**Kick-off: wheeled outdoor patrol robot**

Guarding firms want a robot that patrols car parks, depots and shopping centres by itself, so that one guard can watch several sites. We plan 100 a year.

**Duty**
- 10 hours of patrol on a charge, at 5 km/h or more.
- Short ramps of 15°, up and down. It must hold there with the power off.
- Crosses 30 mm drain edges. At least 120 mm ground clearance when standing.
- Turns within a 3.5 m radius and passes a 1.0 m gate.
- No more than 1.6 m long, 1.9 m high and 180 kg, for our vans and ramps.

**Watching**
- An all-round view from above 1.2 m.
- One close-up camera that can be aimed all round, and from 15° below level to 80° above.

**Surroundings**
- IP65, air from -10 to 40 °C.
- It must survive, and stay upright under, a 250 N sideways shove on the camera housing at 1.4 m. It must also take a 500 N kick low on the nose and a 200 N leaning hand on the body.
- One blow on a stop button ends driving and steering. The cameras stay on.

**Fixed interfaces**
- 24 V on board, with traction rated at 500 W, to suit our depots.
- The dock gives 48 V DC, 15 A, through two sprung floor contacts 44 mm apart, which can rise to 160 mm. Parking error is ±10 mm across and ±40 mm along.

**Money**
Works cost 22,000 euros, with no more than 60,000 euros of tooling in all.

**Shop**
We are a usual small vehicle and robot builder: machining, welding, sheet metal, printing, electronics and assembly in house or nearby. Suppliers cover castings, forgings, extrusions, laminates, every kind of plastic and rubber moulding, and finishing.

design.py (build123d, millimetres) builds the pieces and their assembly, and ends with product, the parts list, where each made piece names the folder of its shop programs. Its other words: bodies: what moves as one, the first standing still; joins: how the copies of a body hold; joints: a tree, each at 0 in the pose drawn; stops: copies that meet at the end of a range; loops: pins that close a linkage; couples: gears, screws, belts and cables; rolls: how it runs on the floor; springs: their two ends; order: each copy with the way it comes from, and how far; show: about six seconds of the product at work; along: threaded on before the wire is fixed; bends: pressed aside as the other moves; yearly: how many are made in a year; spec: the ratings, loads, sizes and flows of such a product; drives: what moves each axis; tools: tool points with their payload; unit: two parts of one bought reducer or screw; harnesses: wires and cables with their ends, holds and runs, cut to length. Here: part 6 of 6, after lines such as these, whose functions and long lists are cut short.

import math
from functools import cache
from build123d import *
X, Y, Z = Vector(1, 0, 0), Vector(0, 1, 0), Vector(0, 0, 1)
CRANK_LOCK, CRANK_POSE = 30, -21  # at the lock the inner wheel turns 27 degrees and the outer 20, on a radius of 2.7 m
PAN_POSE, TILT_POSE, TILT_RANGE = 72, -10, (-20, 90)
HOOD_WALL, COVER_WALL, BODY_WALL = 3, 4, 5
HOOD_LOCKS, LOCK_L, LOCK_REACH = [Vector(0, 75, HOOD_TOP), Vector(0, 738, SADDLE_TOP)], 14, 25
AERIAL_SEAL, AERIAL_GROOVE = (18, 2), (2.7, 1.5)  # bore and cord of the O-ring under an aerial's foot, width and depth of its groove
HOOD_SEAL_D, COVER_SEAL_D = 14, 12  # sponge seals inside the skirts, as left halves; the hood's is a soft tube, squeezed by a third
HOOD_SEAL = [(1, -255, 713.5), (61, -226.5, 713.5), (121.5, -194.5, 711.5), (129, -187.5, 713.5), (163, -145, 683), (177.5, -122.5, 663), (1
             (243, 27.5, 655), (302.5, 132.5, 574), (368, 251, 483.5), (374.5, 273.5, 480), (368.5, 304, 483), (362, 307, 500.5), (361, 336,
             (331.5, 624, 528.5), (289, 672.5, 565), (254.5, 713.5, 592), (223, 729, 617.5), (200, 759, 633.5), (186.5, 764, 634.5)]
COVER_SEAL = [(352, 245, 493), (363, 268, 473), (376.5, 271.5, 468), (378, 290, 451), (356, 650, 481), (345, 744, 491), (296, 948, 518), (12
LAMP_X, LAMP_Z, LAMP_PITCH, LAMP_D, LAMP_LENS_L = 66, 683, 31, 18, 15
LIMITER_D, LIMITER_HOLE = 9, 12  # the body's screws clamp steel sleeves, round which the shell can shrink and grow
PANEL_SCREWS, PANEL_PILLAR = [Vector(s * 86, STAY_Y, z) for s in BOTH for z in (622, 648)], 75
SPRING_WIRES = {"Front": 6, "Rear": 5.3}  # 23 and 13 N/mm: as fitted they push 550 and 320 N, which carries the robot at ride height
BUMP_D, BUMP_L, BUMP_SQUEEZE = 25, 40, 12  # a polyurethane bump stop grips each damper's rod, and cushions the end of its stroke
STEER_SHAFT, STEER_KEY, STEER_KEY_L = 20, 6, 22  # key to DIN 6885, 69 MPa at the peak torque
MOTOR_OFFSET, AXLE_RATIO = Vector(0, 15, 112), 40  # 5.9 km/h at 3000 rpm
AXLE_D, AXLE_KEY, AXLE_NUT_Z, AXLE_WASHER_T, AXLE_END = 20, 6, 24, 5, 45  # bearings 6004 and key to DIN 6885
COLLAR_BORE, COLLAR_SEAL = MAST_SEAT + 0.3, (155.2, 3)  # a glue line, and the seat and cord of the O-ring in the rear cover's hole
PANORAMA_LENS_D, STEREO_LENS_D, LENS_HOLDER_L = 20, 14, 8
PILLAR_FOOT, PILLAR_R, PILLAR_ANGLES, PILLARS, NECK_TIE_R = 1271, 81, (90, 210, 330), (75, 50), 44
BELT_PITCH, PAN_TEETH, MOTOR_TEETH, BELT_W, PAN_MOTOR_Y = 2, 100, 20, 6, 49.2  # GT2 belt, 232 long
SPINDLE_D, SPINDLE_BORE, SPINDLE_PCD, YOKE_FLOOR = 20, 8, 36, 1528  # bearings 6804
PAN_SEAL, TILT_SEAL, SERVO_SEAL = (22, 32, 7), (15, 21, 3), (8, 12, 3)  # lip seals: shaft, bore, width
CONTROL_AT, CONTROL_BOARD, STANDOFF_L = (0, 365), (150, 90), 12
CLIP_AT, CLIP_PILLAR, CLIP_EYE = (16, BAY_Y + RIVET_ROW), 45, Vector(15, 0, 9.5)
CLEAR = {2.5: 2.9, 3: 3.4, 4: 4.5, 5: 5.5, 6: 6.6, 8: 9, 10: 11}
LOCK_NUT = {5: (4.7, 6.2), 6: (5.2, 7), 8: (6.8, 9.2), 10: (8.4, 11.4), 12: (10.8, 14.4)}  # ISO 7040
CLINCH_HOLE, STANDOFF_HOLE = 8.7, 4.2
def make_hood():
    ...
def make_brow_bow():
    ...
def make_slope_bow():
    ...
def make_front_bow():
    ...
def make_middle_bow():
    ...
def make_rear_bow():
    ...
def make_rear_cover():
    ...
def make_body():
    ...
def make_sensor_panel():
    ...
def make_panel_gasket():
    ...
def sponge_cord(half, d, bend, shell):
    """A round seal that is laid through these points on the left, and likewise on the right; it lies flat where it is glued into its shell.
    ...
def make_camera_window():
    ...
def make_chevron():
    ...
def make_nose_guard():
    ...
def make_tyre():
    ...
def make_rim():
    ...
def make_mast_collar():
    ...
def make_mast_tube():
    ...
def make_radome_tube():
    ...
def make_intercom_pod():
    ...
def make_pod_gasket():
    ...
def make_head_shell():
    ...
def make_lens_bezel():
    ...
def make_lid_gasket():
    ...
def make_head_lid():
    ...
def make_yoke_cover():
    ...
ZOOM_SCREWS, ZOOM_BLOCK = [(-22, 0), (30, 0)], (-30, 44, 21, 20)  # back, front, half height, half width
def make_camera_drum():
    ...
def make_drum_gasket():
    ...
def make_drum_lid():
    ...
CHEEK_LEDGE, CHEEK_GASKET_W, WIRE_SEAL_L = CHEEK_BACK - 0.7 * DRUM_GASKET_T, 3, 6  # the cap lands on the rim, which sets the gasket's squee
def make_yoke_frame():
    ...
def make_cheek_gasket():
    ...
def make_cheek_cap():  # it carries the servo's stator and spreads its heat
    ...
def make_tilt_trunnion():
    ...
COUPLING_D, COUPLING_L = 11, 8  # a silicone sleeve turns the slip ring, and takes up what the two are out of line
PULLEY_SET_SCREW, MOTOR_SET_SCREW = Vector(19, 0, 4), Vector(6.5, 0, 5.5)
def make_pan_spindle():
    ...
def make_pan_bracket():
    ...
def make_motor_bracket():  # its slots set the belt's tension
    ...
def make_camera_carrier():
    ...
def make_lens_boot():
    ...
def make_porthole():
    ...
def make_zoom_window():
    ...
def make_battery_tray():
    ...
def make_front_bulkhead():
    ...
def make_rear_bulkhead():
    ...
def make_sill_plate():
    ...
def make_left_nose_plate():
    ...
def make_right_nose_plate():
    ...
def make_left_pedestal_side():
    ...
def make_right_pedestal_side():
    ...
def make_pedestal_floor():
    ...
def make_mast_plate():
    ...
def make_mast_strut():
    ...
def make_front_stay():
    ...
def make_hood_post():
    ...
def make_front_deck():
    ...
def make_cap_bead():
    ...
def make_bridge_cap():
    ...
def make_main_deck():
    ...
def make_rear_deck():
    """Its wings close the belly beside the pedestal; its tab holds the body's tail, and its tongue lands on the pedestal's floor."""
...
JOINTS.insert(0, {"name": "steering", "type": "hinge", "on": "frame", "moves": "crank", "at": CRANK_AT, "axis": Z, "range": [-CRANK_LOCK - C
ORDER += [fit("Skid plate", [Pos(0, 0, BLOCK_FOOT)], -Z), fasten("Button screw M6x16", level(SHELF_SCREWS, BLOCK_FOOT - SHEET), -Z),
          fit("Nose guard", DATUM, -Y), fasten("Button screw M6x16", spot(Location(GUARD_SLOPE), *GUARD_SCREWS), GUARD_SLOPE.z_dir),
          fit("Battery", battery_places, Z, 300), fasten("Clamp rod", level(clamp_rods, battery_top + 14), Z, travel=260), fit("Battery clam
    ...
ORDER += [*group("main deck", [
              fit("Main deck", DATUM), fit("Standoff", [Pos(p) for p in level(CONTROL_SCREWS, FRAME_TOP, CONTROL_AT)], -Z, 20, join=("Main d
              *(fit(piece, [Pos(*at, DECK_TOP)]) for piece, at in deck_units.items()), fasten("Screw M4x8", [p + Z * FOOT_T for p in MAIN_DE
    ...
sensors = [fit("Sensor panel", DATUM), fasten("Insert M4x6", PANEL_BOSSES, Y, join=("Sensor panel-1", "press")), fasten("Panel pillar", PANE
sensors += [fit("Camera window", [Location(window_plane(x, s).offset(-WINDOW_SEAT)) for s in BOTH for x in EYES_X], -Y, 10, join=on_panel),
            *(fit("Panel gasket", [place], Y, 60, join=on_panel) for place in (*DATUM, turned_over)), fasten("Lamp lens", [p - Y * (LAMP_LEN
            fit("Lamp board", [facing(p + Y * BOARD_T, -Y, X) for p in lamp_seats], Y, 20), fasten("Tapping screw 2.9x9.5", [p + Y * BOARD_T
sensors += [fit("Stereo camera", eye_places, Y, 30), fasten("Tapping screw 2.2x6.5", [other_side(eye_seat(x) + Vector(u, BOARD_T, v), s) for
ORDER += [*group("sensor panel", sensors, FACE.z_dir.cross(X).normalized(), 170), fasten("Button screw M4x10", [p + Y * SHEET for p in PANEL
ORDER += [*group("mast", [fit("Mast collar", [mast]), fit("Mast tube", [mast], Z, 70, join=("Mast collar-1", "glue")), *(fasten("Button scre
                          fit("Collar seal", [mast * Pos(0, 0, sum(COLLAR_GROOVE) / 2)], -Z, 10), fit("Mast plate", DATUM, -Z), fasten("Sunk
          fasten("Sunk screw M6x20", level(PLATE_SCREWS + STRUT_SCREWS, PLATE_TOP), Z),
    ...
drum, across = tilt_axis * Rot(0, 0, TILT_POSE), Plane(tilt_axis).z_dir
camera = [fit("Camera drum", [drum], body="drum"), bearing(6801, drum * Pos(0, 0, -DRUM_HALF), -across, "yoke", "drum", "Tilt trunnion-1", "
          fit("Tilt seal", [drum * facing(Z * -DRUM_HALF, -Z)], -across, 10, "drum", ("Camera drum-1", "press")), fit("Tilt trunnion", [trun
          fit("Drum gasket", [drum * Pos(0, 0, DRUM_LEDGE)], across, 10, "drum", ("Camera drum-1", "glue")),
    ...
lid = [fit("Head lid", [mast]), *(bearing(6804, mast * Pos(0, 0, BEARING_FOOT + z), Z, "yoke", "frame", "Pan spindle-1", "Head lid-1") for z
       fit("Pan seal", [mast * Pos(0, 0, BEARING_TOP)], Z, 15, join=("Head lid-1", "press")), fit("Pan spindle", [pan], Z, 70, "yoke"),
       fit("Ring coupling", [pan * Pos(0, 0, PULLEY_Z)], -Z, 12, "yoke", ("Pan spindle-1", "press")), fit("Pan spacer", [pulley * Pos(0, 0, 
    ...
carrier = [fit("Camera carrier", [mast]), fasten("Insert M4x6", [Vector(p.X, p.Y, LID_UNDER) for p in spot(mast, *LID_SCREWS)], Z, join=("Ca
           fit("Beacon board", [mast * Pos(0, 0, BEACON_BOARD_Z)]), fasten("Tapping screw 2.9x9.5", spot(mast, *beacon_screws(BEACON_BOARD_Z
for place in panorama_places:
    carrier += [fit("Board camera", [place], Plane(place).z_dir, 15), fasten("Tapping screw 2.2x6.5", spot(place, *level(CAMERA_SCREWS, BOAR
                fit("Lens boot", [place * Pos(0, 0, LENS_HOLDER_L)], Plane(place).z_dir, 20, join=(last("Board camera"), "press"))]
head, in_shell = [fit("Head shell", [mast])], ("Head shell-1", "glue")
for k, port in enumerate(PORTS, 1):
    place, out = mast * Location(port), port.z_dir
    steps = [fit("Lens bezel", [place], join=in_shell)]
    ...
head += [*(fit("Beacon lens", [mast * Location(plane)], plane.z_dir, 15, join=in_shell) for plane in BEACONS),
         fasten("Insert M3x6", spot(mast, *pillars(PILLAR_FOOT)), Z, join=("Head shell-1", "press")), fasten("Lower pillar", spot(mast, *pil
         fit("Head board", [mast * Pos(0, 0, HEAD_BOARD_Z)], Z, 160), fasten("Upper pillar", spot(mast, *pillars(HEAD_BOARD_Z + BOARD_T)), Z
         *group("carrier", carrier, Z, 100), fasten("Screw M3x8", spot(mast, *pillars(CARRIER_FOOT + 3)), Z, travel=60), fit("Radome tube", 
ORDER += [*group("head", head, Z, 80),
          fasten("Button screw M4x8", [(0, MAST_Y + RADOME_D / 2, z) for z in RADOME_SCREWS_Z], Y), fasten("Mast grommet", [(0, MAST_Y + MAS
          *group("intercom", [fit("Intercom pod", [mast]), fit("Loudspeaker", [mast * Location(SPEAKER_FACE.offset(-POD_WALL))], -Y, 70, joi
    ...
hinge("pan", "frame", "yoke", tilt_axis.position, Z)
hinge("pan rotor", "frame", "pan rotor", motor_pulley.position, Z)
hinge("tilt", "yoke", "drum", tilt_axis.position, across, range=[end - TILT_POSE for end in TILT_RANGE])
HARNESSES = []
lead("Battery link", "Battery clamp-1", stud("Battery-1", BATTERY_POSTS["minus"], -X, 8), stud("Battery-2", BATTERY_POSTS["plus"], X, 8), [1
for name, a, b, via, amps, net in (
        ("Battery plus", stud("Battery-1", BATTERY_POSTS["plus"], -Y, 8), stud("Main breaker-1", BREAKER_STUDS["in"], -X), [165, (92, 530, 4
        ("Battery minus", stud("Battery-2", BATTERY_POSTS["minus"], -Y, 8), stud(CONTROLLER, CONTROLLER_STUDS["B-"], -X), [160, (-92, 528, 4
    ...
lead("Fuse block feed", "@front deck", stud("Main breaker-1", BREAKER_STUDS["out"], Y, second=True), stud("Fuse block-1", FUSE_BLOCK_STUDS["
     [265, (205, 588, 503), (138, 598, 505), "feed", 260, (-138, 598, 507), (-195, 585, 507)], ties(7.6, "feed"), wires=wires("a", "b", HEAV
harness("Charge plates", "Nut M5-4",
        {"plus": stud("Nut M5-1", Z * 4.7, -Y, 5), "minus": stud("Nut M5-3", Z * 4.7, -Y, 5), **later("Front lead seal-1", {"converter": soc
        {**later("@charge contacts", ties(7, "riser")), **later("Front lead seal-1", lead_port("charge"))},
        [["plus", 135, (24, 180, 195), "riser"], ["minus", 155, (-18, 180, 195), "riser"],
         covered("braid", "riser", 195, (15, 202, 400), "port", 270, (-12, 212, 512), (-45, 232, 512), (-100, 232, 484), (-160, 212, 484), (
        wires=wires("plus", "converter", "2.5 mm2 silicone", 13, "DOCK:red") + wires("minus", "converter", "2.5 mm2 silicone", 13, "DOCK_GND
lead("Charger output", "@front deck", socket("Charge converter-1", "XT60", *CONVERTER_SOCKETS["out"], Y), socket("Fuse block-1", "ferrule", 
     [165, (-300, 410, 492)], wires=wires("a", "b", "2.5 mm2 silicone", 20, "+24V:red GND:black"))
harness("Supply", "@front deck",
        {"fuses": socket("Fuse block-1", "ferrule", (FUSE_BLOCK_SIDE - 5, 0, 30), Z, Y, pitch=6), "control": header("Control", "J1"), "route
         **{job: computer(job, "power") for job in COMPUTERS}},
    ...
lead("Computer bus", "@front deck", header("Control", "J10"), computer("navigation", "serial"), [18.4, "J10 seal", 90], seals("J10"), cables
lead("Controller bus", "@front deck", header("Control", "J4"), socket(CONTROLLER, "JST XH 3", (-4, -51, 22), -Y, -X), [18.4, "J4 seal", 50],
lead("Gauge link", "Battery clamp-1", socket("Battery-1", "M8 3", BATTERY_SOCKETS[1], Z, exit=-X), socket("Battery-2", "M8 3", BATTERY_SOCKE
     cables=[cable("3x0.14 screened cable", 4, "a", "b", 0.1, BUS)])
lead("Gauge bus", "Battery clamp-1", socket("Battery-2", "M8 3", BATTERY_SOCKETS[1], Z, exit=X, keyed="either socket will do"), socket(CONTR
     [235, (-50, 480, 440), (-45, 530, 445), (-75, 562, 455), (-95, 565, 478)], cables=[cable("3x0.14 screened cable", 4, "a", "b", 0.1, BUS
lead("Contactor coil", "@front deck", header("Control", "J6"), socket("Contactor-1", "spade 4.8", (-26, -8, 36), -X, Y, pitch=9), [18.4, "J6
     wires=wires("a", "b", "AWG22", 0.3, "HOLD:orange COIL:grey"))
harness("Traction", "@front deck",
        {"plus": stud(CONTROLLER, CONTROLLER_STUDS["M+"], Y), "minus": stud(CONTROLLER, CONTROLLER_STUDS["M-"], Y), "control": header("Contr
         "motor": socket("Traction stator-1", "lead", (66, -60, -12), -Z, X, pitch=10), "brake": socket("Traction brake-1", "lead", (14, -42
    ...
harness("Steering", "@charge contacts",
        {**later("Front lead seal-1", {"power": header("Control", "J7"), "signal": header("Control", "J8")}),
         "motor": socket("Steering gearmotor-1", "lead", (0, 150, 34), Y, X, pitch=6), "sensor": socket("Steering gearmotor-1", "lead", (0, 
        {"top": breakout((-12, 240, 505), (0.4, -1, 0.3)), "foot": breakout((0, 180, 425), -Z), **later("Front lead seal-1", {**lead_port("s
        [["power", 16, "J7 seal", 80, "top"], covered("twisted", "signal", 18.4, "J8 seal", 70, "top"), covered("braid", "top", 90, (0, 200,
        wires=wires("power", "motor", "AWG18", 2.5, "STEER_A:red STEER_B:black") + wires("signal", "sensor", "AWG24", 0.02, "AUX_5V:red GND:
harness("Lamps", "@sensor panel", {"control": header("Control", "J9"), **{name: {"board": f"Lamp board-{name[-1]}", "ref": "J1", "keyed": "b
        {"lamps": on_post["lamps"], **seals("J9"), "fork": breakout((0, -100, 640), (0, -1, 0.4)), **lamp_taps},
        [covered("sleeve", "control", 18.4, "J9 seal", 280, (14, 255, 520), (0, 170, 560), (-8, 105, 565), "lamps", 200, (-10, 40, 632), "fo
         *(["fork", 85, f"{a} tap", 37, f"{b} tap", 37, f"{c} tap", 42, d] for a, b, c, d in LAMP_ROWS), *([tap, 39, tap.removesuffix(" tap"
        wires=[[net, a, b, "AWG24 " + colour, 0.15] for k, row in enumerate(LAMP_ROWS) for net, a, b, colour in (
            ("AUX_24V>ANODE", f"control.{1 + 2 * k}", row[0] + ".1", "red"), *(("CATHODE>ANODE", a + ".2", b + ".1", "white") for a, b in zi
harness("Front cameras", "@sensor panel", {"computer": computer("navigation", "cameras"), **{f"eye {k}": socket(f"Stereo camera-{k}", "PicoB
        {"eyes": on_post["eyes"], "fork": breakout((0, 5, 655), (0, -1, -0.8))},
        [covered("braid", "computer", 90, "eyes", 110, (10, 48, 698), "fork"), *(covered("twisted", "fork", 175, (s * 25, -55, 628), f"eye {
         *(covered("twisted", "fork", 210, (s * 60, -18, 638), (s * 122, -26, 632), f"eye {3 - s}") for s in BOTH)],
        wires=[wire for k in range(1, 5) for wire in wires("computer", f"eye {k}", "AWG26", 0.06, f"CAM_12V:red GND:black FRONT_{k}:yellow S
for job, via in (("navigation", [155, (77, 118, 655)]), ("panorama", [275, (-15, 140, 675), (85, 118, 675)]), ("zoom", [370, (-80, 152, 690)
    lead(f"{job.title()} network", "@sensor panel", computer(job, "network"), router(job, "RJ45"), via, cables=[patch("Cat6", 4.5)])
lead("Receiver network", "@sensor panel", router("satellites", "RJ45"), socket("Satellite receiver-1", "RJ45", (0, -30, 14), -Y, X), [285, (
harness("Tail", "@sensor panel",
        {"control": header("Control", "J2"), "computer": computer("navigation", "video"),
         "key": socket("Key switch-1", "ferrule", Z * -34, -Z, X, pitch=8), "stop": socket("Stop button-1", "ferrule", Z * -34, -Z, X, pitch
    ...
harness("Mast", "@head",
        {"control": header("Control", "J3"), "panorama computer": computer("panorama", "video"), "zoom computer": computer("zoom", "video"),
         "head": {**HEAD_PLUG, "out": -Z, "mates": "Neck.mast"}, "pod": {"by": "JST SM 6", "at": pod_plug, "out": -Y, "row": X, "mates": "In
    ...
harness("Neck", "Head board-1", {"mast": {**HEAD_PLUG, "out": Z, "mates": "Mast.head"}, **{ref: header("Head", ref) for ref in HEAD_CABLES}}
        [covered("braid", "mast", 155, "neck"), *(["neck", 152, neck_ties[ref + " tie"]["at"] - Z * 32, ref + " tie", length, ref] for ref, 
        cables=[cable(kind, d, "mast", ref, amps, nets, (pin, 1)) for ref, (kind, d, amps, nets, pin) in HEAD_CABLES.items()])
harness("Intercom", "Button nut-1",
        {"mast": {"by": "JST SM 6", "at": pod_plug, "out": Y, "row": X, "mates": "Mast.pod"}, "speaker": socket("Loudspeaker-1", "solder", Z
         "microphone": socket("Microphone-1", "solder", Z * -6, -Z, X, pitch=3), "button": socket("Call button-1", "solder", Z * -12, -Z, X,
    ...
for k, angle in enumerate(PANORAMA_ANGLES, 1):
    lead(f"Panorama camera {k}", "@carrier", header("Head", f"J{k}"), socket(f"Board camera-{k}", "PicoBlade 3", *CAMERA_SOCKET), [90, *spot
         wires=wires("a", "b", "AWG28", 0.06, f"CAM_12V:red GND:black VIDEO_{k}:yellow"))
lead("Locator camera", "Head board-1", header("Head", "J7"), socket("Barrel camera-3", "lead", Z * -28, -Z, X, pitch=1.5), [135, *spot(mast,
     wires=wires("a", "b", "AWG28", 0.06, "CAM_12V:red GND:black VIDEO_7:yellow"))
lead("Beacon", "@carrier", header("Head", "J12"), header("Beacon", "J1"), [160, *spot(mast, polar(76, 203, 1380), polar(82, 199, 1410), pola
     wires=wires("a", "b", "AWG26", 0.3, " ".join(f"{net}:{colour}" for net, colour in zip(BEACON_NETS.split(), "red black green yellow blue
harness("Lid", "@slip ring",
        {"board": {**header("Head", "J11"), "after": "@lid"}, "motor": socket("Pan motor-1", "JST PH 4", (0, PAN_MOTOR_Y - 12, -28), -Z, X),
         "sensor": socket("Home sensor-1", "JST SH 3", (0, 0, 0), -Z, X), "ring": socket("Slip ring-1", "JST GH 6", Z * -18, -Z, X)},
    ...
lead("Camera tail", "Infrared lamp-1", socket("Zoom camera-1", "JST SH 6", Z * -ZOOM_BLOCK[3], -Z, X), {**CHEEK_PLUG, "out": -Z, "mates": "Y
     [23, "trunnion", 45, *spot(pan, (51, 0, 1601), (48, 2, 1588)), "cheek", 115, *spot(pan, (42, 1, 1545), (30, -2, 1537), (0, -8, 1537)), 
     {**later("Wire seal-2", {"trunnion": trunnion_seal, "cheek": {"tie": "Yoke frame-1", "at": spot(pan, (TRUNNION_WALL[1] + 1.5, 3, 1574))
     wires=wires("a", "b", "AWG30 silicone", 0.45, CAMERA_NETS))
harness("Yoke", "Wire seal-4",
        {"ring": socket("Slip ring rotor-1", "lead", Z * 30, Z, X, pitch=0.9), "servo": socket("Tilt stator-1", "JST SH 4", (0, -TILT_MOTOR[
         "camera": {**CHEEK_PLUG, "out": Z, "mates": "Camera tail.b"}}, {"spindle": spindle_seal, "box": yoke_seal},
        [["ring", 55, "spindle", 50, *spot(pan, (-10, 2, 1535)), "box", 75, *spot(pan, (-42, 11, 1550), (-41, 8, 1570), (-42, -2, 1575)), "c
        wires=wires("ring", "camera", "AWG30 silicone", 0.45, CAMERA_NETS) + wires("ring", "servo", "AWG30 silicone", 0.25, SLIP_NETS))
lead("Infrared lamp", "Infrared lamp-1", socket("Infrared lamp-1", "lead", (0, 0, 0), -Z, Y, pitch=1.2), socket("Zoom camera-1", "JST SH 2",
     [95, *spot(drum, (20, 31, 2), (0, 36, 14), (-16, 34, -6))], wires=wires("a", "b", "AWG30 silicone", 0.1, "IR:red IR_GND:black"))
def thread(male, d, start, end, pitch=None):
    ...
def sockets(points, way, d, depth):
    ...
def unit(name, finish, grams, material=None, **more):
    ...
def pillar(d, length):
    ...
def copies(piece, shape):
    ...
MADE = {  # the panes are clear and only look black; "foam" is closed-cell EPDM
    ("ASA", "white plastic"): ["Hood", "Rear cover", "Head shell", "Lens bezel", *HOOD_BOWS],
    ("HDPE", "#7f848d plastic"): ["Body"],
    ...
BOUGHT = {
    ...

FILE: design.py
    "Beacon lens": unit("oval lens 17 x 10 with dome and 6 mm light pipe", "#3a3d44 plastic", 0.2, "PC"),
    "Lower pillar": pillar(3, PILLARS[0]),
    "Upper pillar": pillar(3, PILLARS[1]),
    "Panel pillar": pillar(4, PANEL_PILLAR),
    "Clip pillar": pillar(4, CLIP_PILLAR),
    "Cable clip": unit("rubber-lined cable clip DIN 3016, 13 mm", "zinc steel", 8),
    "Tie mount": unit("self-adhesive cable tie mount 25 x 25", "black plastic", 1, "ABS"),
    "Mast grommet": unit("split sealing grommet for a 25 mm hole, six wires, IP65", "black rubber", 5, "rubber EPDM"),
    "Hood lock": unit("screw-type key lock M22, sealed, with M6 spindle", "chrome", 45, threads=[thread(True, 22, Z * 0, Z * -LOCK_L, 1), thread(True, 6, Z * -LOCK_L, Z * -LOCK_REACH)]),
    "Hood seal": unit(f"EPDM sponge sealing tube {HOOD_SEAL_D} x 2 mm, 50 N/m when squeezed by a third, cut to 3 m", "black rubber", 110, "foam"),  # drawn solid
    "Cover seal": unit(f"EPDM sponge cord {COVER_SEAL_D} mm, cut to 2.2 m", "black rubber", 80, "foam"),
    "Corner plug": unit("polyurethane seam sealant from a cartridge", "black rubber", 1, "rubber PU"),
    "Cap bead": unit("polyurethane adhesive sealant from a cartridge", "black rubber", 5, "rubber PU"),
    "Body mount": unit("rubber buffer 20 x 10, M6 stud and thread", "black plastic", 11, threads=[thread(True, 6, Z * 0, Z * -10), *sockets([Z * MOUNT_H], -Z, 6, 6.5)]),
    "Limiter": unit(f"compression limiter 6.6 x {LIMITER_D} x {BODY_WALL}", "zinc steel", 1),
    "Battery": unit("LiFePO4 battery 12.8 V 120 Ah with BMS protection, thermistor, coulomb counter and two isolated RS-485 sockets M8", "#30343a plastic", 15000),
    "Computer": unit("fanless video computer with nine video inputs, four synchronised camera inputs, audio and RS-485, 24 V 20 W", "aluminium", 1100),
    "Router": unit("4G and Wi-Fi router with four-port PoE switch, 24 V 8 W", "#24508c paint", 480),
    "Traction controller": unit("brushed motor controller 24 V 70 A, RS-485 in and out", "black paint", 620),
    "Contactor": unit("contactor 24 V 80 A", "black plastic", 350),
    "Main breaker": unit("circuit breaker (resettable fuse) 60 A with off lever, IP67", "black plastic", 140),
    "Fuse block": unit("blade fuse block, six ways (4 x 3 A, 7.5 A, 25 A), with negative bus", "black plastic", 240),
    "Charge converter": unit("DC battery charger, 48 V in, 28.8 V 20 A out", "aluminium", 750),
    "Satellite receiver": unit("GNSS receiver with patch aerial and inertial unit, PoE", "white plastic", 190),
    "Steering key": unit("parallel key DIN 6885 B 6 x 6 x 22", "steel", 6),
    "Axle key": unit("parallel key DIN 6885 B 6 x 6 x 28", "steel", 8),
    "Circlip": {**unit("circlip DIN 472 42 x 1.75", "blackened steel", 6, "spring steel"), "flexible": True},
    "Small washer": unit("washer ISO 7093 M3", "stainless steel", 0.4),
    "Wide washer": unit("washer ISO 7093 M6", "stainless steel", 3),
    "Crank washer": unit("washer ISO 7093 M8", "stainless steel", 6),
    "Pivot washer": unit("washer ISO 7093 M10", "stainless steel", 12),
    "Bearing 6004 inner": {"bought": "BEARING 6004"},
    "Bearing 6004 outer": {"bought": "BEARING 6004"},
    "Bearing 6804 inner": {"bought": "BEARING 6804"},
    "Bearing 6804 outer": {"bought": "BEARING 6804"},
    "Bearing 6801 inner": {"bought": "BEARING 6801"},
    "Bearing 6801 outer": {"bought": "BEARING 6801"},
    "Screw M3x8": {"bought": "ISO4762 M3x8"},
    "Screw M4x8": {"bought": "ISO4762 M4x8"},
    "Screw M4x16": {"bought": "ISO4762 M4x16"},
    "Screw M4x50": {"bought": "ISO4762 M4x50"},
    "Screw M6x16": {"bought": "ISO4762 M6x16"},
    "Screw M6x40": {"bought": "ISO4762 M6x40"},
    "Screw M8x20": {"bought": "ISO4762 M8x20"},
    "Screw M8x40": {"bought": "ISO4762 M8x40"},
    "Screw M8x45": {"bought": "ISO4762 M8x45"},
    "Screw M8x55": {"bought": "ISO4762 M8x55"},
    "Button screw M3x6": {"bought": "ISO7380 M3x6"},
    "Button screw M3x8": {"bought": "ISO7380 M3x8"},
    "Button screw M4x8": {"bought": "ISO7380 M4x8"},
    "Button screw M4x10": {"bought": "ISO7380 M4x10"},
    "Button screw M4x12": {"bought": "ISO7380 M4x12"},
    "Button screw M4x30": {"bought": "ISO7380 M4x30"},
    "Button screw M6x12": {"bought": "ISO7380 M6x12"},
    "Button screw M6x16": {"bought": "ISO7380 M6x16"},
    "Button screw M8x20": {"bought": "ISO7380 M8x20"},
    "Sunk screw M5x55": {"bought": "ISO10642 M5x55"},
    "Sunk screw M6x20": {"bought": "ISO10642 M6x20"},
    "Sunk screw M8x20": {"bought": "ISO10642 M8x20"},
    "Bolt M10x70": {"bought": "ISO4017 M10x70"},
    "Tapping screw 2.2x6.5": {"bought": "TAPPING 2.2x6.5"},
    "Tapping screw 2.2x9.5": {"bought": "TAPPING 2.2x9.5"},
    "Tapping screw 2.9x9.5": {"bought": "TAPPING 2.9x9.5"},
    "Tapping screw 2.9x13": {"bought": "TAPPING 2.9x13"},
    "Tapping screw 2.9x16": {"bought": "TAPPING 2.9x16"},
    "Set screw M3x4": {"bought": "ISO4026 M3x4"},
    "Set screw M4x8": {"bought": "ISO4026 M4x8"},
    "Rivet 6x8": {"bought": "RIVET 6x8"},
    "Rivet 6x12": {"bought": "RIVET 6x12"},
    "Lock nut M5": {"bought": "ISO7040 M5"},
    "Lock nut M6": {"bought": "ISO7040 M6"},
    "Lock nut M8": {"bought": "ISO7040 M8"},
    "Lock nut M10": {"bought": "ISO7040 M10"},
    "Lock nut M12": {"bought": "ISO7040 M12"},
    "Ball jam nut": {"bought": "ISO4035 M12"},
    "Fine ball jam nut": {"bought": "ISO4035 M12x1.25"},
    "Sealing washer": {"bought": "NYLON M4"},
    "Small sealing washer": {"bought": "NYLON M3"},
    "Nut M5": {"bought": "ISO4032 M5"},
    "Washer M8": {"bought": "ISO7089 M8"},
    "Washer M10": {"bought": "ISO7089 M10"},
    "Clinch nut": {"bought": "CLINCH M6"},
    "Standoff": {"bought": "STANDOFF M3x12"},
    "Insert M3x6": {"bought": "INSERT M3x6"},
    "Insert M4x6": {"bought": "INSERT M4x6"},
    "Clamp rod": {"bought": "ROD M6x245"},
    "Home magnet": {"bought": "MAGNET 4x2"},
}

if __name__ == "__main__":
    assembly = Compound(children=[
        *copies("Hood", make_hood()),  # Hood
        *copies("Brow bow", make_brow_bow()),  # Brow bow
        *copies("Slope bow", make_slope_bow()),  # Slope bow
        *copies("Front bow", make_front_bow()),  # Front bow
        *copies("Middle bow", make_middle_bow()),  # Middle bow
        *copies("Rear bow", make_rear_bow()),  # Rear bow
        *copies("Rear cover", make_rear_cover()),  # Rear cover
        *copies("Head shell", make_head_shell()),  # Head shell
        *copies("Lens bezel", make_lens_bezel()),  # Lens bezel
        *copies("Body", make_body()),  # Body
        *copies("Sensor panel", make_sensor_panel()),  # Sensor panel
        *copies("Intercom pod", make_intercom_pod()),  # Intercom pod
        *copies("Chevron", make_chevron()),  # Chevron
        *copies("Camera drum", make_camera_drum()),  # Camera drum
        *copies("Drum lid", make_drum_lid()),  # Drum lid
        *copies("Camera carrier", make_camera_carrier()),  # Camera carrier
        *copies("Pan bracket", make_pan_bracket()),  # Pan bracket
        *copies("Motor bracket", make_motor_bracket()),  # Motor bracket
        *copies("Board cover", make_board_cover()),  # Board cover
        *copies("Bridge cap", make_bridge_cap()),  # Bridge cap
        *copies("Yoke cover", make_yoke_cover()),  # Yoke cover
        *copies("Yoke frame", make_yoke_frame()),  # Yoke frame
        *copies("Cheek cap", make_cheek_cap()),  # Cheek cap
        *copies("Camera window", make_camera_window()),  # Camera window
        *copies("Porthole", make_porthole()),  # Porthole
        *copies("Zoom window", make_zoom_window()),  # Zoom window
        *copies("Radome tube", make_radome_tube()),  # Radome tube
        *copies("Mast tube", make_mast_tube()),  # Mast tube
        *copies("Head lid", make_head_lid()),  # Head lid
        *copies("Mast collar", make_mast_collar()),  # Mast collar
        *copies("Battery tray", make_battery_tray()),  # Battery tray
        *copies("Front bulkhead", make_front_bulkhead()),  # Front bulkhead
        *copies("Rear bulkhead", make_rear_bulkhead()),  # Rear bulkhead
        *copies("Sill plate", make_sill_plate()),  # Sill plate
        *copies("Left nose plate", make_left_nose_plate()),  # Left nose plate
        *copies("Right nose plate", make_right_nose_plate()),  # Right nose plate
        *copies("Left pedestal side", make_left_pedestal_side()),  # Left pedestal side
        *copies("Right pedestal side", make_right_pedestal_side()),  # Right pedestal side
        *copies("Pedestal floor", make_pedestal_floor()),  # Pedestal floor
        *copies("Mast strut", make_mast_strut()),  # Mast strut
        *copies("Steering shelf", make_steering_shelf()),  # Steering shelf
        *copies("Skid plate", make_skid_plate()),  # Skid plate
        *copies("Mast plate", make_mast_plate()),  # Mast plate
        *copies("Front stay", make_front_stay()),  # Front stay
        *copies("Front deck", make_front_deck()),  # Front deck
        *copies("Main deck", make_main_deck()),  # Main deck
        *copies("Rear deck", make_rear_deck()),  # Rear deck
        *copies("Battery clamp", make_battery_clamp()),  # Battery clamp
        *copies("Pivot block", make_pivot_block()),  # Pivot block
        *copies("Guard block", make_guard_block()),  # Guard block
        *copies("Damper bridge", make_damper_bridge()),  # Damper bridge
        *copies("Left swing lug", make_left_swing_lug()),  # Left swing lug
        *copies("Right swing lug", make_right_swing_lug()),  # Right swing lug
        *copies("Left knuckle", make_left_knuckle()),  # Left knuckle
        *copies("Right knuckle", make_right_knuckle()),  # Right knuckle
        *copies("Front hub", make_front_hub()),  # Front hub
        *copies("Pan spindle", make_pan_spindle()),  # Pan spindle
        *copies("Tilt trunnion", make_tilt_trunnion()),  # Tilt trunnion
        *copies("Hood post", make_hood_post()),  # Hood post
        *copies("Nose guard", make_nose_guard()),  # Nose guard
        *copies("Wishbone leg", make_wishbone_leg()),  # Wishbone leg
        *copies("Lower arm head", make_lower_arm_head()),  # Lower arm head
        *copies("Upper arm head", make_upper_arm_head()),  # Upper arm head
        *copies("Pivot eye", make_pivot_eye()),  # Pivot eye
        *copies("Damper lug", make_damper_lug()),  # Damper lug
        *copies("Swing rail", make_swing_rail()),  # Swing rail
        *copies("Crush sleeve", make_crush_sleeve()),  # Crush sleeve
        *copies("Cross tube", make_cross_tube()),  # Cross tube
        *copies("Stub axle", make_stub_axle()),  # Stub axle
        *copies("Rear hub", make_rear_hub()),  # Rear hub
        *copies("Damper bar", make_damper_bar()),  # Damper bar
        *copies("Tie rod", make_tie_rod()),  # Tie rod
        *copies("Steering crank", make_steering_crank()),  # Steering crank
        *copies("Pivot sleeve", make_pivot_sleeve()),  # Pivot sleeve
        *copies("Inner spacer", make_inner_spacer()),  # Inner spacer
        *copies("Outer spacer", make_outer_spacer()),  # Outer spacer
        *copies("Pan spacer", make_pan_spacer()),  # Pan spacer
        *copies("Axle washer", make_axle_washer()),  # Axle washer
        *copies("Pivot bush", make_pivot_bush()),  # Pivot bush
        *copies("Plain bush", make_plain_bush()),  # Plain bush
        *copies("Contact block", make_contact_block()),  # Contact block
        *copies("Charge plate", make_charge_plate()),  # Charge plate
        *copies("Charge post", make_charge_post()),  # Charge post
        *copies("Battery pad", make_battery_pad()),  # Battery pad
        *copies("Lid gasket", make_lid_gasket()),  # Lid gasket
        *copies("Cover gasket", make_cover_gasket()),  # Cover gasket
        *copies("Front cable seal", make_front_cable_seal()),  # Front cable seal
        *copies("Rear cable seal", make_rear_cable_seal()),  # Rear cable seal
        *copies("Panel gasket", make_panel_gasket()),  # Panel gasket

        *copies("Nose seal", make_nose_seal()),  # Nose seal
        *copies("Side seal", make_side_seal()),  # Side seal
        *copies("Wing seal", make_wing_seal()),  # Wing seal
        *copies("Tail seal", make_tail_seal()),  # Tail seal
        *copies("Step seal", make_step_seal()),  # Step seal
        *copies("Front lead seal", make_front_lead_seal()),  # Front lead seal
        *copies("Rear lead seal", make_rear_lead_seal()),  # Rear lead seal
        *copies("End seal", make_end_seal()),  # End seal
        *copies("Corner plug", make_corner_plug()),  # Corner plug
        *copies("Cap bead", make_cap_bead()),  # Cap bead
        *copies("Drum gasket", make_drum_gasket()),  # Drum gasket
        *copies("Cheek gasket", make_cheek_gasket()),  # Cheek gasket
        *copies("Pod gasket", make_pod_gasket()),  # Pod gasket
        *copies("Lens boot", make_lens_boot()),  # Lens boot
        *copies("Control board", make_control_board()),  # Control board
        *copies("Head board", make_head_board()),  # Head board
        *copies("Lamp board", make_lamp_board()),  # Lamp board
        *copies("Beacon board", make_beacon_board()),  # Beacon board
        *copies("Tyre", make_tyre()),  # Tyre
        *copies("Rim", make_rim()),  # Rim
        *copies("Hub cap", make_hub_cap()),  # Hub cap
        *copies("Ball socket", make_ball_socket()),  # Ball socket
        *copies("Ball stud", make_ball_stud()),  # Ball stud
        *copies("Fine ball socket", make_ball_socket()),  # Fine ball socket
        *copies("Fine ball stud", make_ball_stud()),  # Fine ball stud
        *copies("Damper body", make_damper_body()),  # Damper body
        *copies("Damper rod", make_damper_rod()),  # Damper rod
        *copies("Bump stop", make_ring(DAMPER_ROD_D - 0.2, BUMP_D, BUMP_L)),  # Bump stop
        *copies("Front spring", make_spring(SPRING_WIRES["Front"])),  # Front spring
        *copies("Rear spring", make_spring(SPRING_WIRES["Rear"])),  # Rear spring
        *copies("Axle case", make_axle_case()),  # Axle case
        *copies("Differential", make_differential()),  # Differential
        *copies("Layshaft", make_layshaft()),  # Layshaft
        *copies("Half shaft", make_half_shaft()),  # Half shaft
        *copies("Traction stator", make_traction_stator()),  # Traction stator
        *copies("Traction rotor", make_traction_rotor()),  # Traction rotor
        *copies("Traction brake", make_traction_brake()),  # Traction brake
        *copies("Traction encoder", make_traction_encoder()),  # Traction encoder
        *copies("Steering gearmotor", make_steering_gearmotor()),  # Steering gearmotor
        *copies("Steering shaft", make_steering_shaft()),  # Steering shaft
        *copies("Pan motor", make_pan_motor()),  # Pan motor
        *copies("Pan rotor", make_pan_rotor()),  # Pan rotor
        *copies("Pan pulley", make_pulley(PAN_TEETH, SPINDLE_D + 0.02, 0, PULLEY_SET_SCREW, 4)),  # Pan pulley
        *copies("Motor pulley", make_pulley(MOTOR_TEETH, 5.02, 2, MOTOR_SET_SCREW, 3)),  # Motor pulley
        *copies("Pan belt", make_pan_belt()),  # Pan belt
        *copies("Pan seal", make_lip_seal(*PAN_SEAL)),  # Pan seal
        *copies("Tilt seal", make_lip_seal(*TILT_SEAL)),  # Tilt seal
        *copies("Servo seal", make_lip_seal(*SERVO_SEAL)),  # Servo seal
        *copies("Wire seal", make_ring(1.8, SPINDLE_BORE + 1, WIRE_SEAL_L)),  # Wire seal
        *copies("Ring coupling", make_ring(7.5, COUPLING_D + 0.5, COUPLING_L)),  # Ring coupling
        *copies("Collar seal", make_o_ring(*COLLAR_SEAL)),  # Collar seal
        *copies("Tilt stator", make_tilt_stator()),  # Tilt stator
        *copies("Tilt rotor", make_tilt_rotor()),  # Tilt rotor
        *copies("Slip ring", make_slip_ring()),  # Slip ring
        *copies("Slip ring rotor", make_ring(0, 7.9, 30)),  # Slip ring rotor
        *copies("Home sensor", make_ring(0, 6, 20)),  # Home sensor
        *copies("Zoom camera", make_zoom_camera()),  # Zoom camera
        *copies("Infrared lamp", make_infrared_lamp()),  # Infrared lamp
        *copies("Board camera", make_board_camera(PANORAMA_LENS_D)),  # Board camera
        *copies("Stereo camera", make_board_camera(STEREO_LENS_D)),  # Stereo camera
        *copies("Barrel camera", make_barrel_camera()),  # Barrel camera
        *copies("Ranger", make_ranger()),  # Ranger
        *copies("Key switch", make_key_switch()),  # Key switch
        *copies("Stop button", make_stop_button()),  # Stop button
        *copies("Panel nut", make_nut(22, 4)),  # Panel nut
        *copies("Call button", make_call_button()),  # Call button
        *copies("Button nut", make_nut(16, 3)),  # Button nut
        *copies("Microphone", make_microphone()),  # Microphone
        *copies("Loudspeaker", make_loudspeaker()),  # Loudspeaker
        *copies("Aerial", make_aerial()),  # Aerial
        *copies("Aerial seal", make_o_ring(*AERIAL_SEAL)),  # Aerial seal
        *copies("Lamp lens", make_ring(0, LAMP_D - 0.1, LAMP_LENS_L)),  # Lamp lens
        *copies("Beacon lens", make_beacon_lens()),  # Beacon lens
        *copies("Lower pillar", make_pillar(3, PILLARS[0])),  # Lower pillar
        *copies("Upper pillar", make_pillar(3, PILLARS[1])),  # Upper pillar
        *copies("Panel pillar", make_pillar(4, PANEL_PILLAR)),  # Panel pillar
        *copies("Clip pillar", make_pillar(4, CLIP_PILLAR)),  # Clip pillar
        *copies("Cable clip", make_cable_clip()),  # Cable clip
        *copies("Tie mount", make_tie_mount()),  # Tie mount
        *copies("Mast grommet", make_mast_grommet()),  # Mast grommet
        *copies("Hood lock", make_hood_lock()),  # Hood lock
        *copies("Hood seal", sponge_cord(HOOD_SEAL, HOOD_SEAL_D, 10, make_hood())),  # Hood seal
        *copies("Cover seal", sponge_cord(COVER_SEAL, COVER_SEAL_D, 12, make_rear_cover())),  # Cover seal
        *copies("Body mount", make_body_mount()),  # Body mount
        *copies("Limiter", make_ring(CLEAR[6], LIMITER_D, BODY_WALL)),  # Limiter
        *copies("Battery", make_battery()),  # Battery
        *copies("Computer", make_computer()),  # Computer
        *copies("Router", make_router()),  # Router
        *copies("Traction controller", make_traction_controller()),  # Traction controller
        *copies("Contactor", make_contactor()),  # Contactor
        *copies("Main breaker", make_main_breaker()),  # Main breaker
        *copies("Fuse block", make_fuse_block()),  # Fuse block
        *copies("Charge converter", make_charge_converter()),  # Charge converter
        *copies("Satellite receiver", make_satellite_receiver()),  # Satellite receiver
        *copies("Steering key", make_key(STEER_KEY, STEER_KEY_L)),  # Steering key
        *copies("Axle key", make_key(AXLE_KEY, 28)),  # Axle key
        *copies("Circlip", make_circlip()),  # Circlip
        *copies("Small washer", make_ring(3.2, 9, 0.8)),  # Small washer
        *copies("Wide washer", make_ring(6.4, 18, 1.6)),  # Wide washer
        *copies("Crank washer", make_ring(8.4, 24, 2)),  # Crank washer
        *copies("Pivot washer", make_ring(10.5, 30, 2.5)),  # Pivot washer
        *copies("Bearing 6004 inner", make_ring(20, 27, 12)),  # Bearing 6004 inner
        *copies("Bearing 6004 outer", make_ring(27.6, 42, 12)),  # Bearing 6004 outer
        *copies("Bearing 6804 inner", make_ring(20, 23.8, 7)),  # Bearing 6804 inner
        *copies("Bearing 6804 outer", make_ring(24.3, 32, 7)),  # Bearing 6804 outer
        *copies("Bearing 6801 inner", make_ring(12, 14.9, 5)),  # Bearing 6801 inner
        *copies("Bearing 6801 outer", make_ring(15.4, 21, 5)),  # Bearing 6801 outer
        *copies("Screw M3x8", make_cap_screw(3, 8)),  # Screw M3x8
        *copies("Screw M4x8", make_cap_screw(4, 8)),  # Screw M4x8
        *copies("Screw M4x16", make_cap_screw(4, 16)),  # Screw M4x16
        *copies("Screw M4x50", make_cap_screw(4, 50)),  # Screw M4x50
        *copies("Screw M6x16", make_cap_screw(6, 16)),  # Screw M6x16
        *copies("Screw M6x40", make_cap_screw(6, 40)),  # Screw M6x40
        *copies("Screw M8x20", make_cap_screw(8, 20)),  # Screw M8x20
        *copies("Screw M8x40", make_cap_screw(8, 40)),  # Screw M8x40
        *copies("Screw M8x45", make_cap_screw(8, 45)),  # Screw M8x45
        *copies("Screw M8x55", make_cap_screw(8, 55)),  # Screw M8x55
        *copies("Button screw M3x6", make_button_screw(3, 6)),  # Button screw M3x6
        *copies("Button screw M3x8", make_button_screw(3, 8)),  # Button screw M3x8
        *copies("Button screw M4x8", make_button_screw(4, 8)),  # Button screw M4x8
        *copies("Button screw M4x10", make_button_screw(4, 10)),  # Button screw M4x10
        *copies("Button screw M4x12", make_button_screw(4, 12)),  # Button screw M4x12
        *copies("Button screw M4x30", make_button_screw(4, 30)),  # Button screw M4x30
        *copies("Button screw M6x12", make_button_screw(6, 12)),  # Button screw M6x12
        *copies("Button screw M6x16", make_button_screw(6, 16)),  # Button screw M6x16
        *copies("Button screw M8x20", make_button_screw(8, 20)),  # Button screw M8x20
        *copies("Sunk screw M5x55", make_sunk_screw(5, 55)),  # Sunk screw M5x55
        *copies("Sunk screw M6x20", make_sunk_screw(6, 20)),  # Sunk screw M6x20
        *copies("Sunk screw M8x20", make_sunk_screw(8, 20)),  # Sunk screw M8x20
        *copies("Bolt M10x70", make_hex_bolt(10, 70)),  # Bolt M10x70
        *copies("Tapping screw 2.2x6.5", make_tapping_screw(2.2, 6.5)),  # Tapping screw 2.2x6.5
        *copies("Tapping screw 2.2x9.5", make_tapping_screw(2.2, 9.5)),  # Tapping screw 2.2x9.5
        *copies("Tapping screw 2.9x9.5", make_tapping_screw(2.9, 9.5)),  # Tapping screw 2.9x9.5
        *copies("Tapping screw 2.9x13", make_tapping_screw(2.9, 13)),  # Tapping screw 2.9x13
        *copies("Tapping screw 2.9x16", make_tapping_screw(2.9, 16)),  # Tapping screw 2.9x16
        *copies("Set screw M3x4", make_set_screw(3, 4)),  # Set screw M3x4
        *copies("Set screw M4x8", make_set_screw(4, 8)),  # Set screw M4x8
        *copies("Rivet 6x8", make_rivet(6, 8)),  # Rivet 6x8
        *copies("Rivet 6x12", make_rivet(6, 12)),  # Rivet 6x12
        *copies("Lock nut M5", make_nut(5, *LOCK_NUT[5])),  # Lock nut M5
        *copies("Lock nut M6", make_nut(6, *LOCK_NUT[6])),  # Lock nut M6
        *copies("Lock nut M8", make_nut(8, *LOCK_NUT[8])),  # Lock nut M8
        *copies("Lock nut M10", make_nut(10, *LOCK_NUT[10])),  # Lock nut M10
        *copies("Lock nut M12", make_nut(12, *LOCK_NUT[12])),  # Lock nut M12
        *copies("Ball jam nut", make_nut(12, 6)),  # Ball jam nut
        *copies("Fine ball jam nut", make_nut(12, 6)),  # Fine ball jam nut
        *copies("Sealing washer", make_ring(4.3, 9, 0.8)),  # Sealing washer
        *copies("Small sealing washer", make_ring(3.2, 7, 0.5)),  # Small sealing washer
        *copies("Nut M5", make_nut(5, 4.7)),  # Nut M5
        *copies("Washer M8", make_ring(8.4, 16, 1.6)),  # Washer M8
        *copies("Washer M10", make_ring(10.5, 20, 2)),  # Washer M10
        *copies("Clinch nut", make_clinch_nut()),  # Clinch nut
        *copies("Standoff", make_ring(3, STANDOFF_HOLE, STANDOFF_L)),  # Standoff
        *copies("Insert M3x6", make_insert(3)),  # Insert M3x6
        *copies("Insert M4x6", make_insert(4)),  # Insert M4x6
        *copies("Clamp rod", make_set_screw(6, 245)),  # Clamp rod
        *copies("Home magnet", make_ring(0, 4, 2)),  # Home magnet
    ])

RIDE = {"left lower arm": 0, "right lower arm": 0, "swing": 0}
product = {
    "name": "Wheeled outdoor patrol robot",
    "yearly": 100,
    "pieces": {**{name: {"folder": name.lower().replace(" ", "_"), "material": material, "finish": finish} for (material, finish), names in MADE.items() for name in names}, **BOUGHT},

    "bodies": BODIES, "joins": JOINS, "joints": JOINTS, "loops": LOOPS, "stops": STOPS, "springs": SPRINGS, "bends": BENDS, "order": ORDER, "harnesses": HARNESSES,
    "couples": [
        {"follows": "layshaft", "drive": "differential", "ratio": -CROWN_R / LAY_PINION_R, "between": ["Layshaft-1", "Differential-1"], "unit": True},
        {"follows": "traction rotor", "drive": "layshaft", "ratio": -AXLE_RATIO * LAY_PINION_R / CROWN_R, "between": ["Traction rotor-1", "Layshaft-1"], "unit": True},
        # The differential is open; both wheels are coupled to it as in straight running
        {"follows": "left rear wheel", "drive": "differential", "ratio": 1, "between": ["Half shaft-1", "Differential-1"], "unit": True},
        {"follows": "right rear wheel", "drive": "differential", "ratio": 1, "between": ["Half shaft-2", "Differential-1"], "unit": True},
        {"follows": "pan rotor", "drive": "pan", "between": ["Motor pulley-1", "Pan pulley-1"], "belt": "Pan belt-1"}],
    "drives": [
        {"joint": "differential", "by": ["Traction stator-1", "Traction rotor-1"], "rated": 57, "peak": 120, "speed": 450, "brake": True},  # 1.6 N m x 40 x 0.9; a ramp of 15 degrees asks 91
        {"joint": "steering", "by": ["Steering gearmotor-1", "Steering shaft-1"], "rated": 30, "peak": 38, "speed": 36},  # 0.15 N m x 500 x 0.4; the peak is the bridge's limit
        {"joint": "pan", "by": ["Pan motor-1", "Pan rotor-1"], "rated": 0.3, "peak": 0.38, "speed": 80},  # 0.11 N m x 0.7 in microsteps x 5; a sixteenth step is 0.011 degrees
        {"joint": "tilt", "by": ["Tilt stator-1", "Tilt rotor-1"], "rated": 0.06, "peak": 0.1, "speed": 60}],
    "tools": [{"on": "Zoom camera-1", "at": spot(drum, X * ZOOM_BLOCK[1])[0], "payload_kg": 0}],
    "rolls": {"along": -Y, "wheels": [["left rear wheel", "Tyre-1"], ["right rear wheel", "Tyre-2"], ["left front wheel", "Tyre-3"], ["right front wheel", "Tyre-4"]], "driven_by": "left rear wheel"},
    "show": [
        {"move": {**RIDE, "steering": -CRANK_POSE, "pan": -PAN_POSE, "tilt": -TILT_POSE}, "seconds": 1},
        {"move": {"differential": 360}, "seconds": 1.5},
        {"move": {"pan": -180, "tilt": 70}, "seconds": 1.5},
        {"move": {**RIDE, "steering": 0.9 * CRANK_LOCK - CRANK_POSE, "pan": -PAN_POSE, "tilt": 0}, "seconds": 1.5},
        {"move": {"left lower arm": 8, "right lower arm": 4, "swing": 2}, "seconds": 0.6},
        {"move": RIDE, "seconds": 0.6}],
    "spec": {"size": [None, 1420, 1670], "grams": 155000, "volts": 24, "watts": 500, "run_hours": 10, "ip": 65,
             "loads": [{"on": "Head shell-1", "newtons": 250, "way": X}, {"on": "Nose guard-1", "newtons": 500, "way": Y}, {"on": "Hood-1", "newtons": 200, "way": -Z}]},  # a shove, a kick, a leaning hand
}
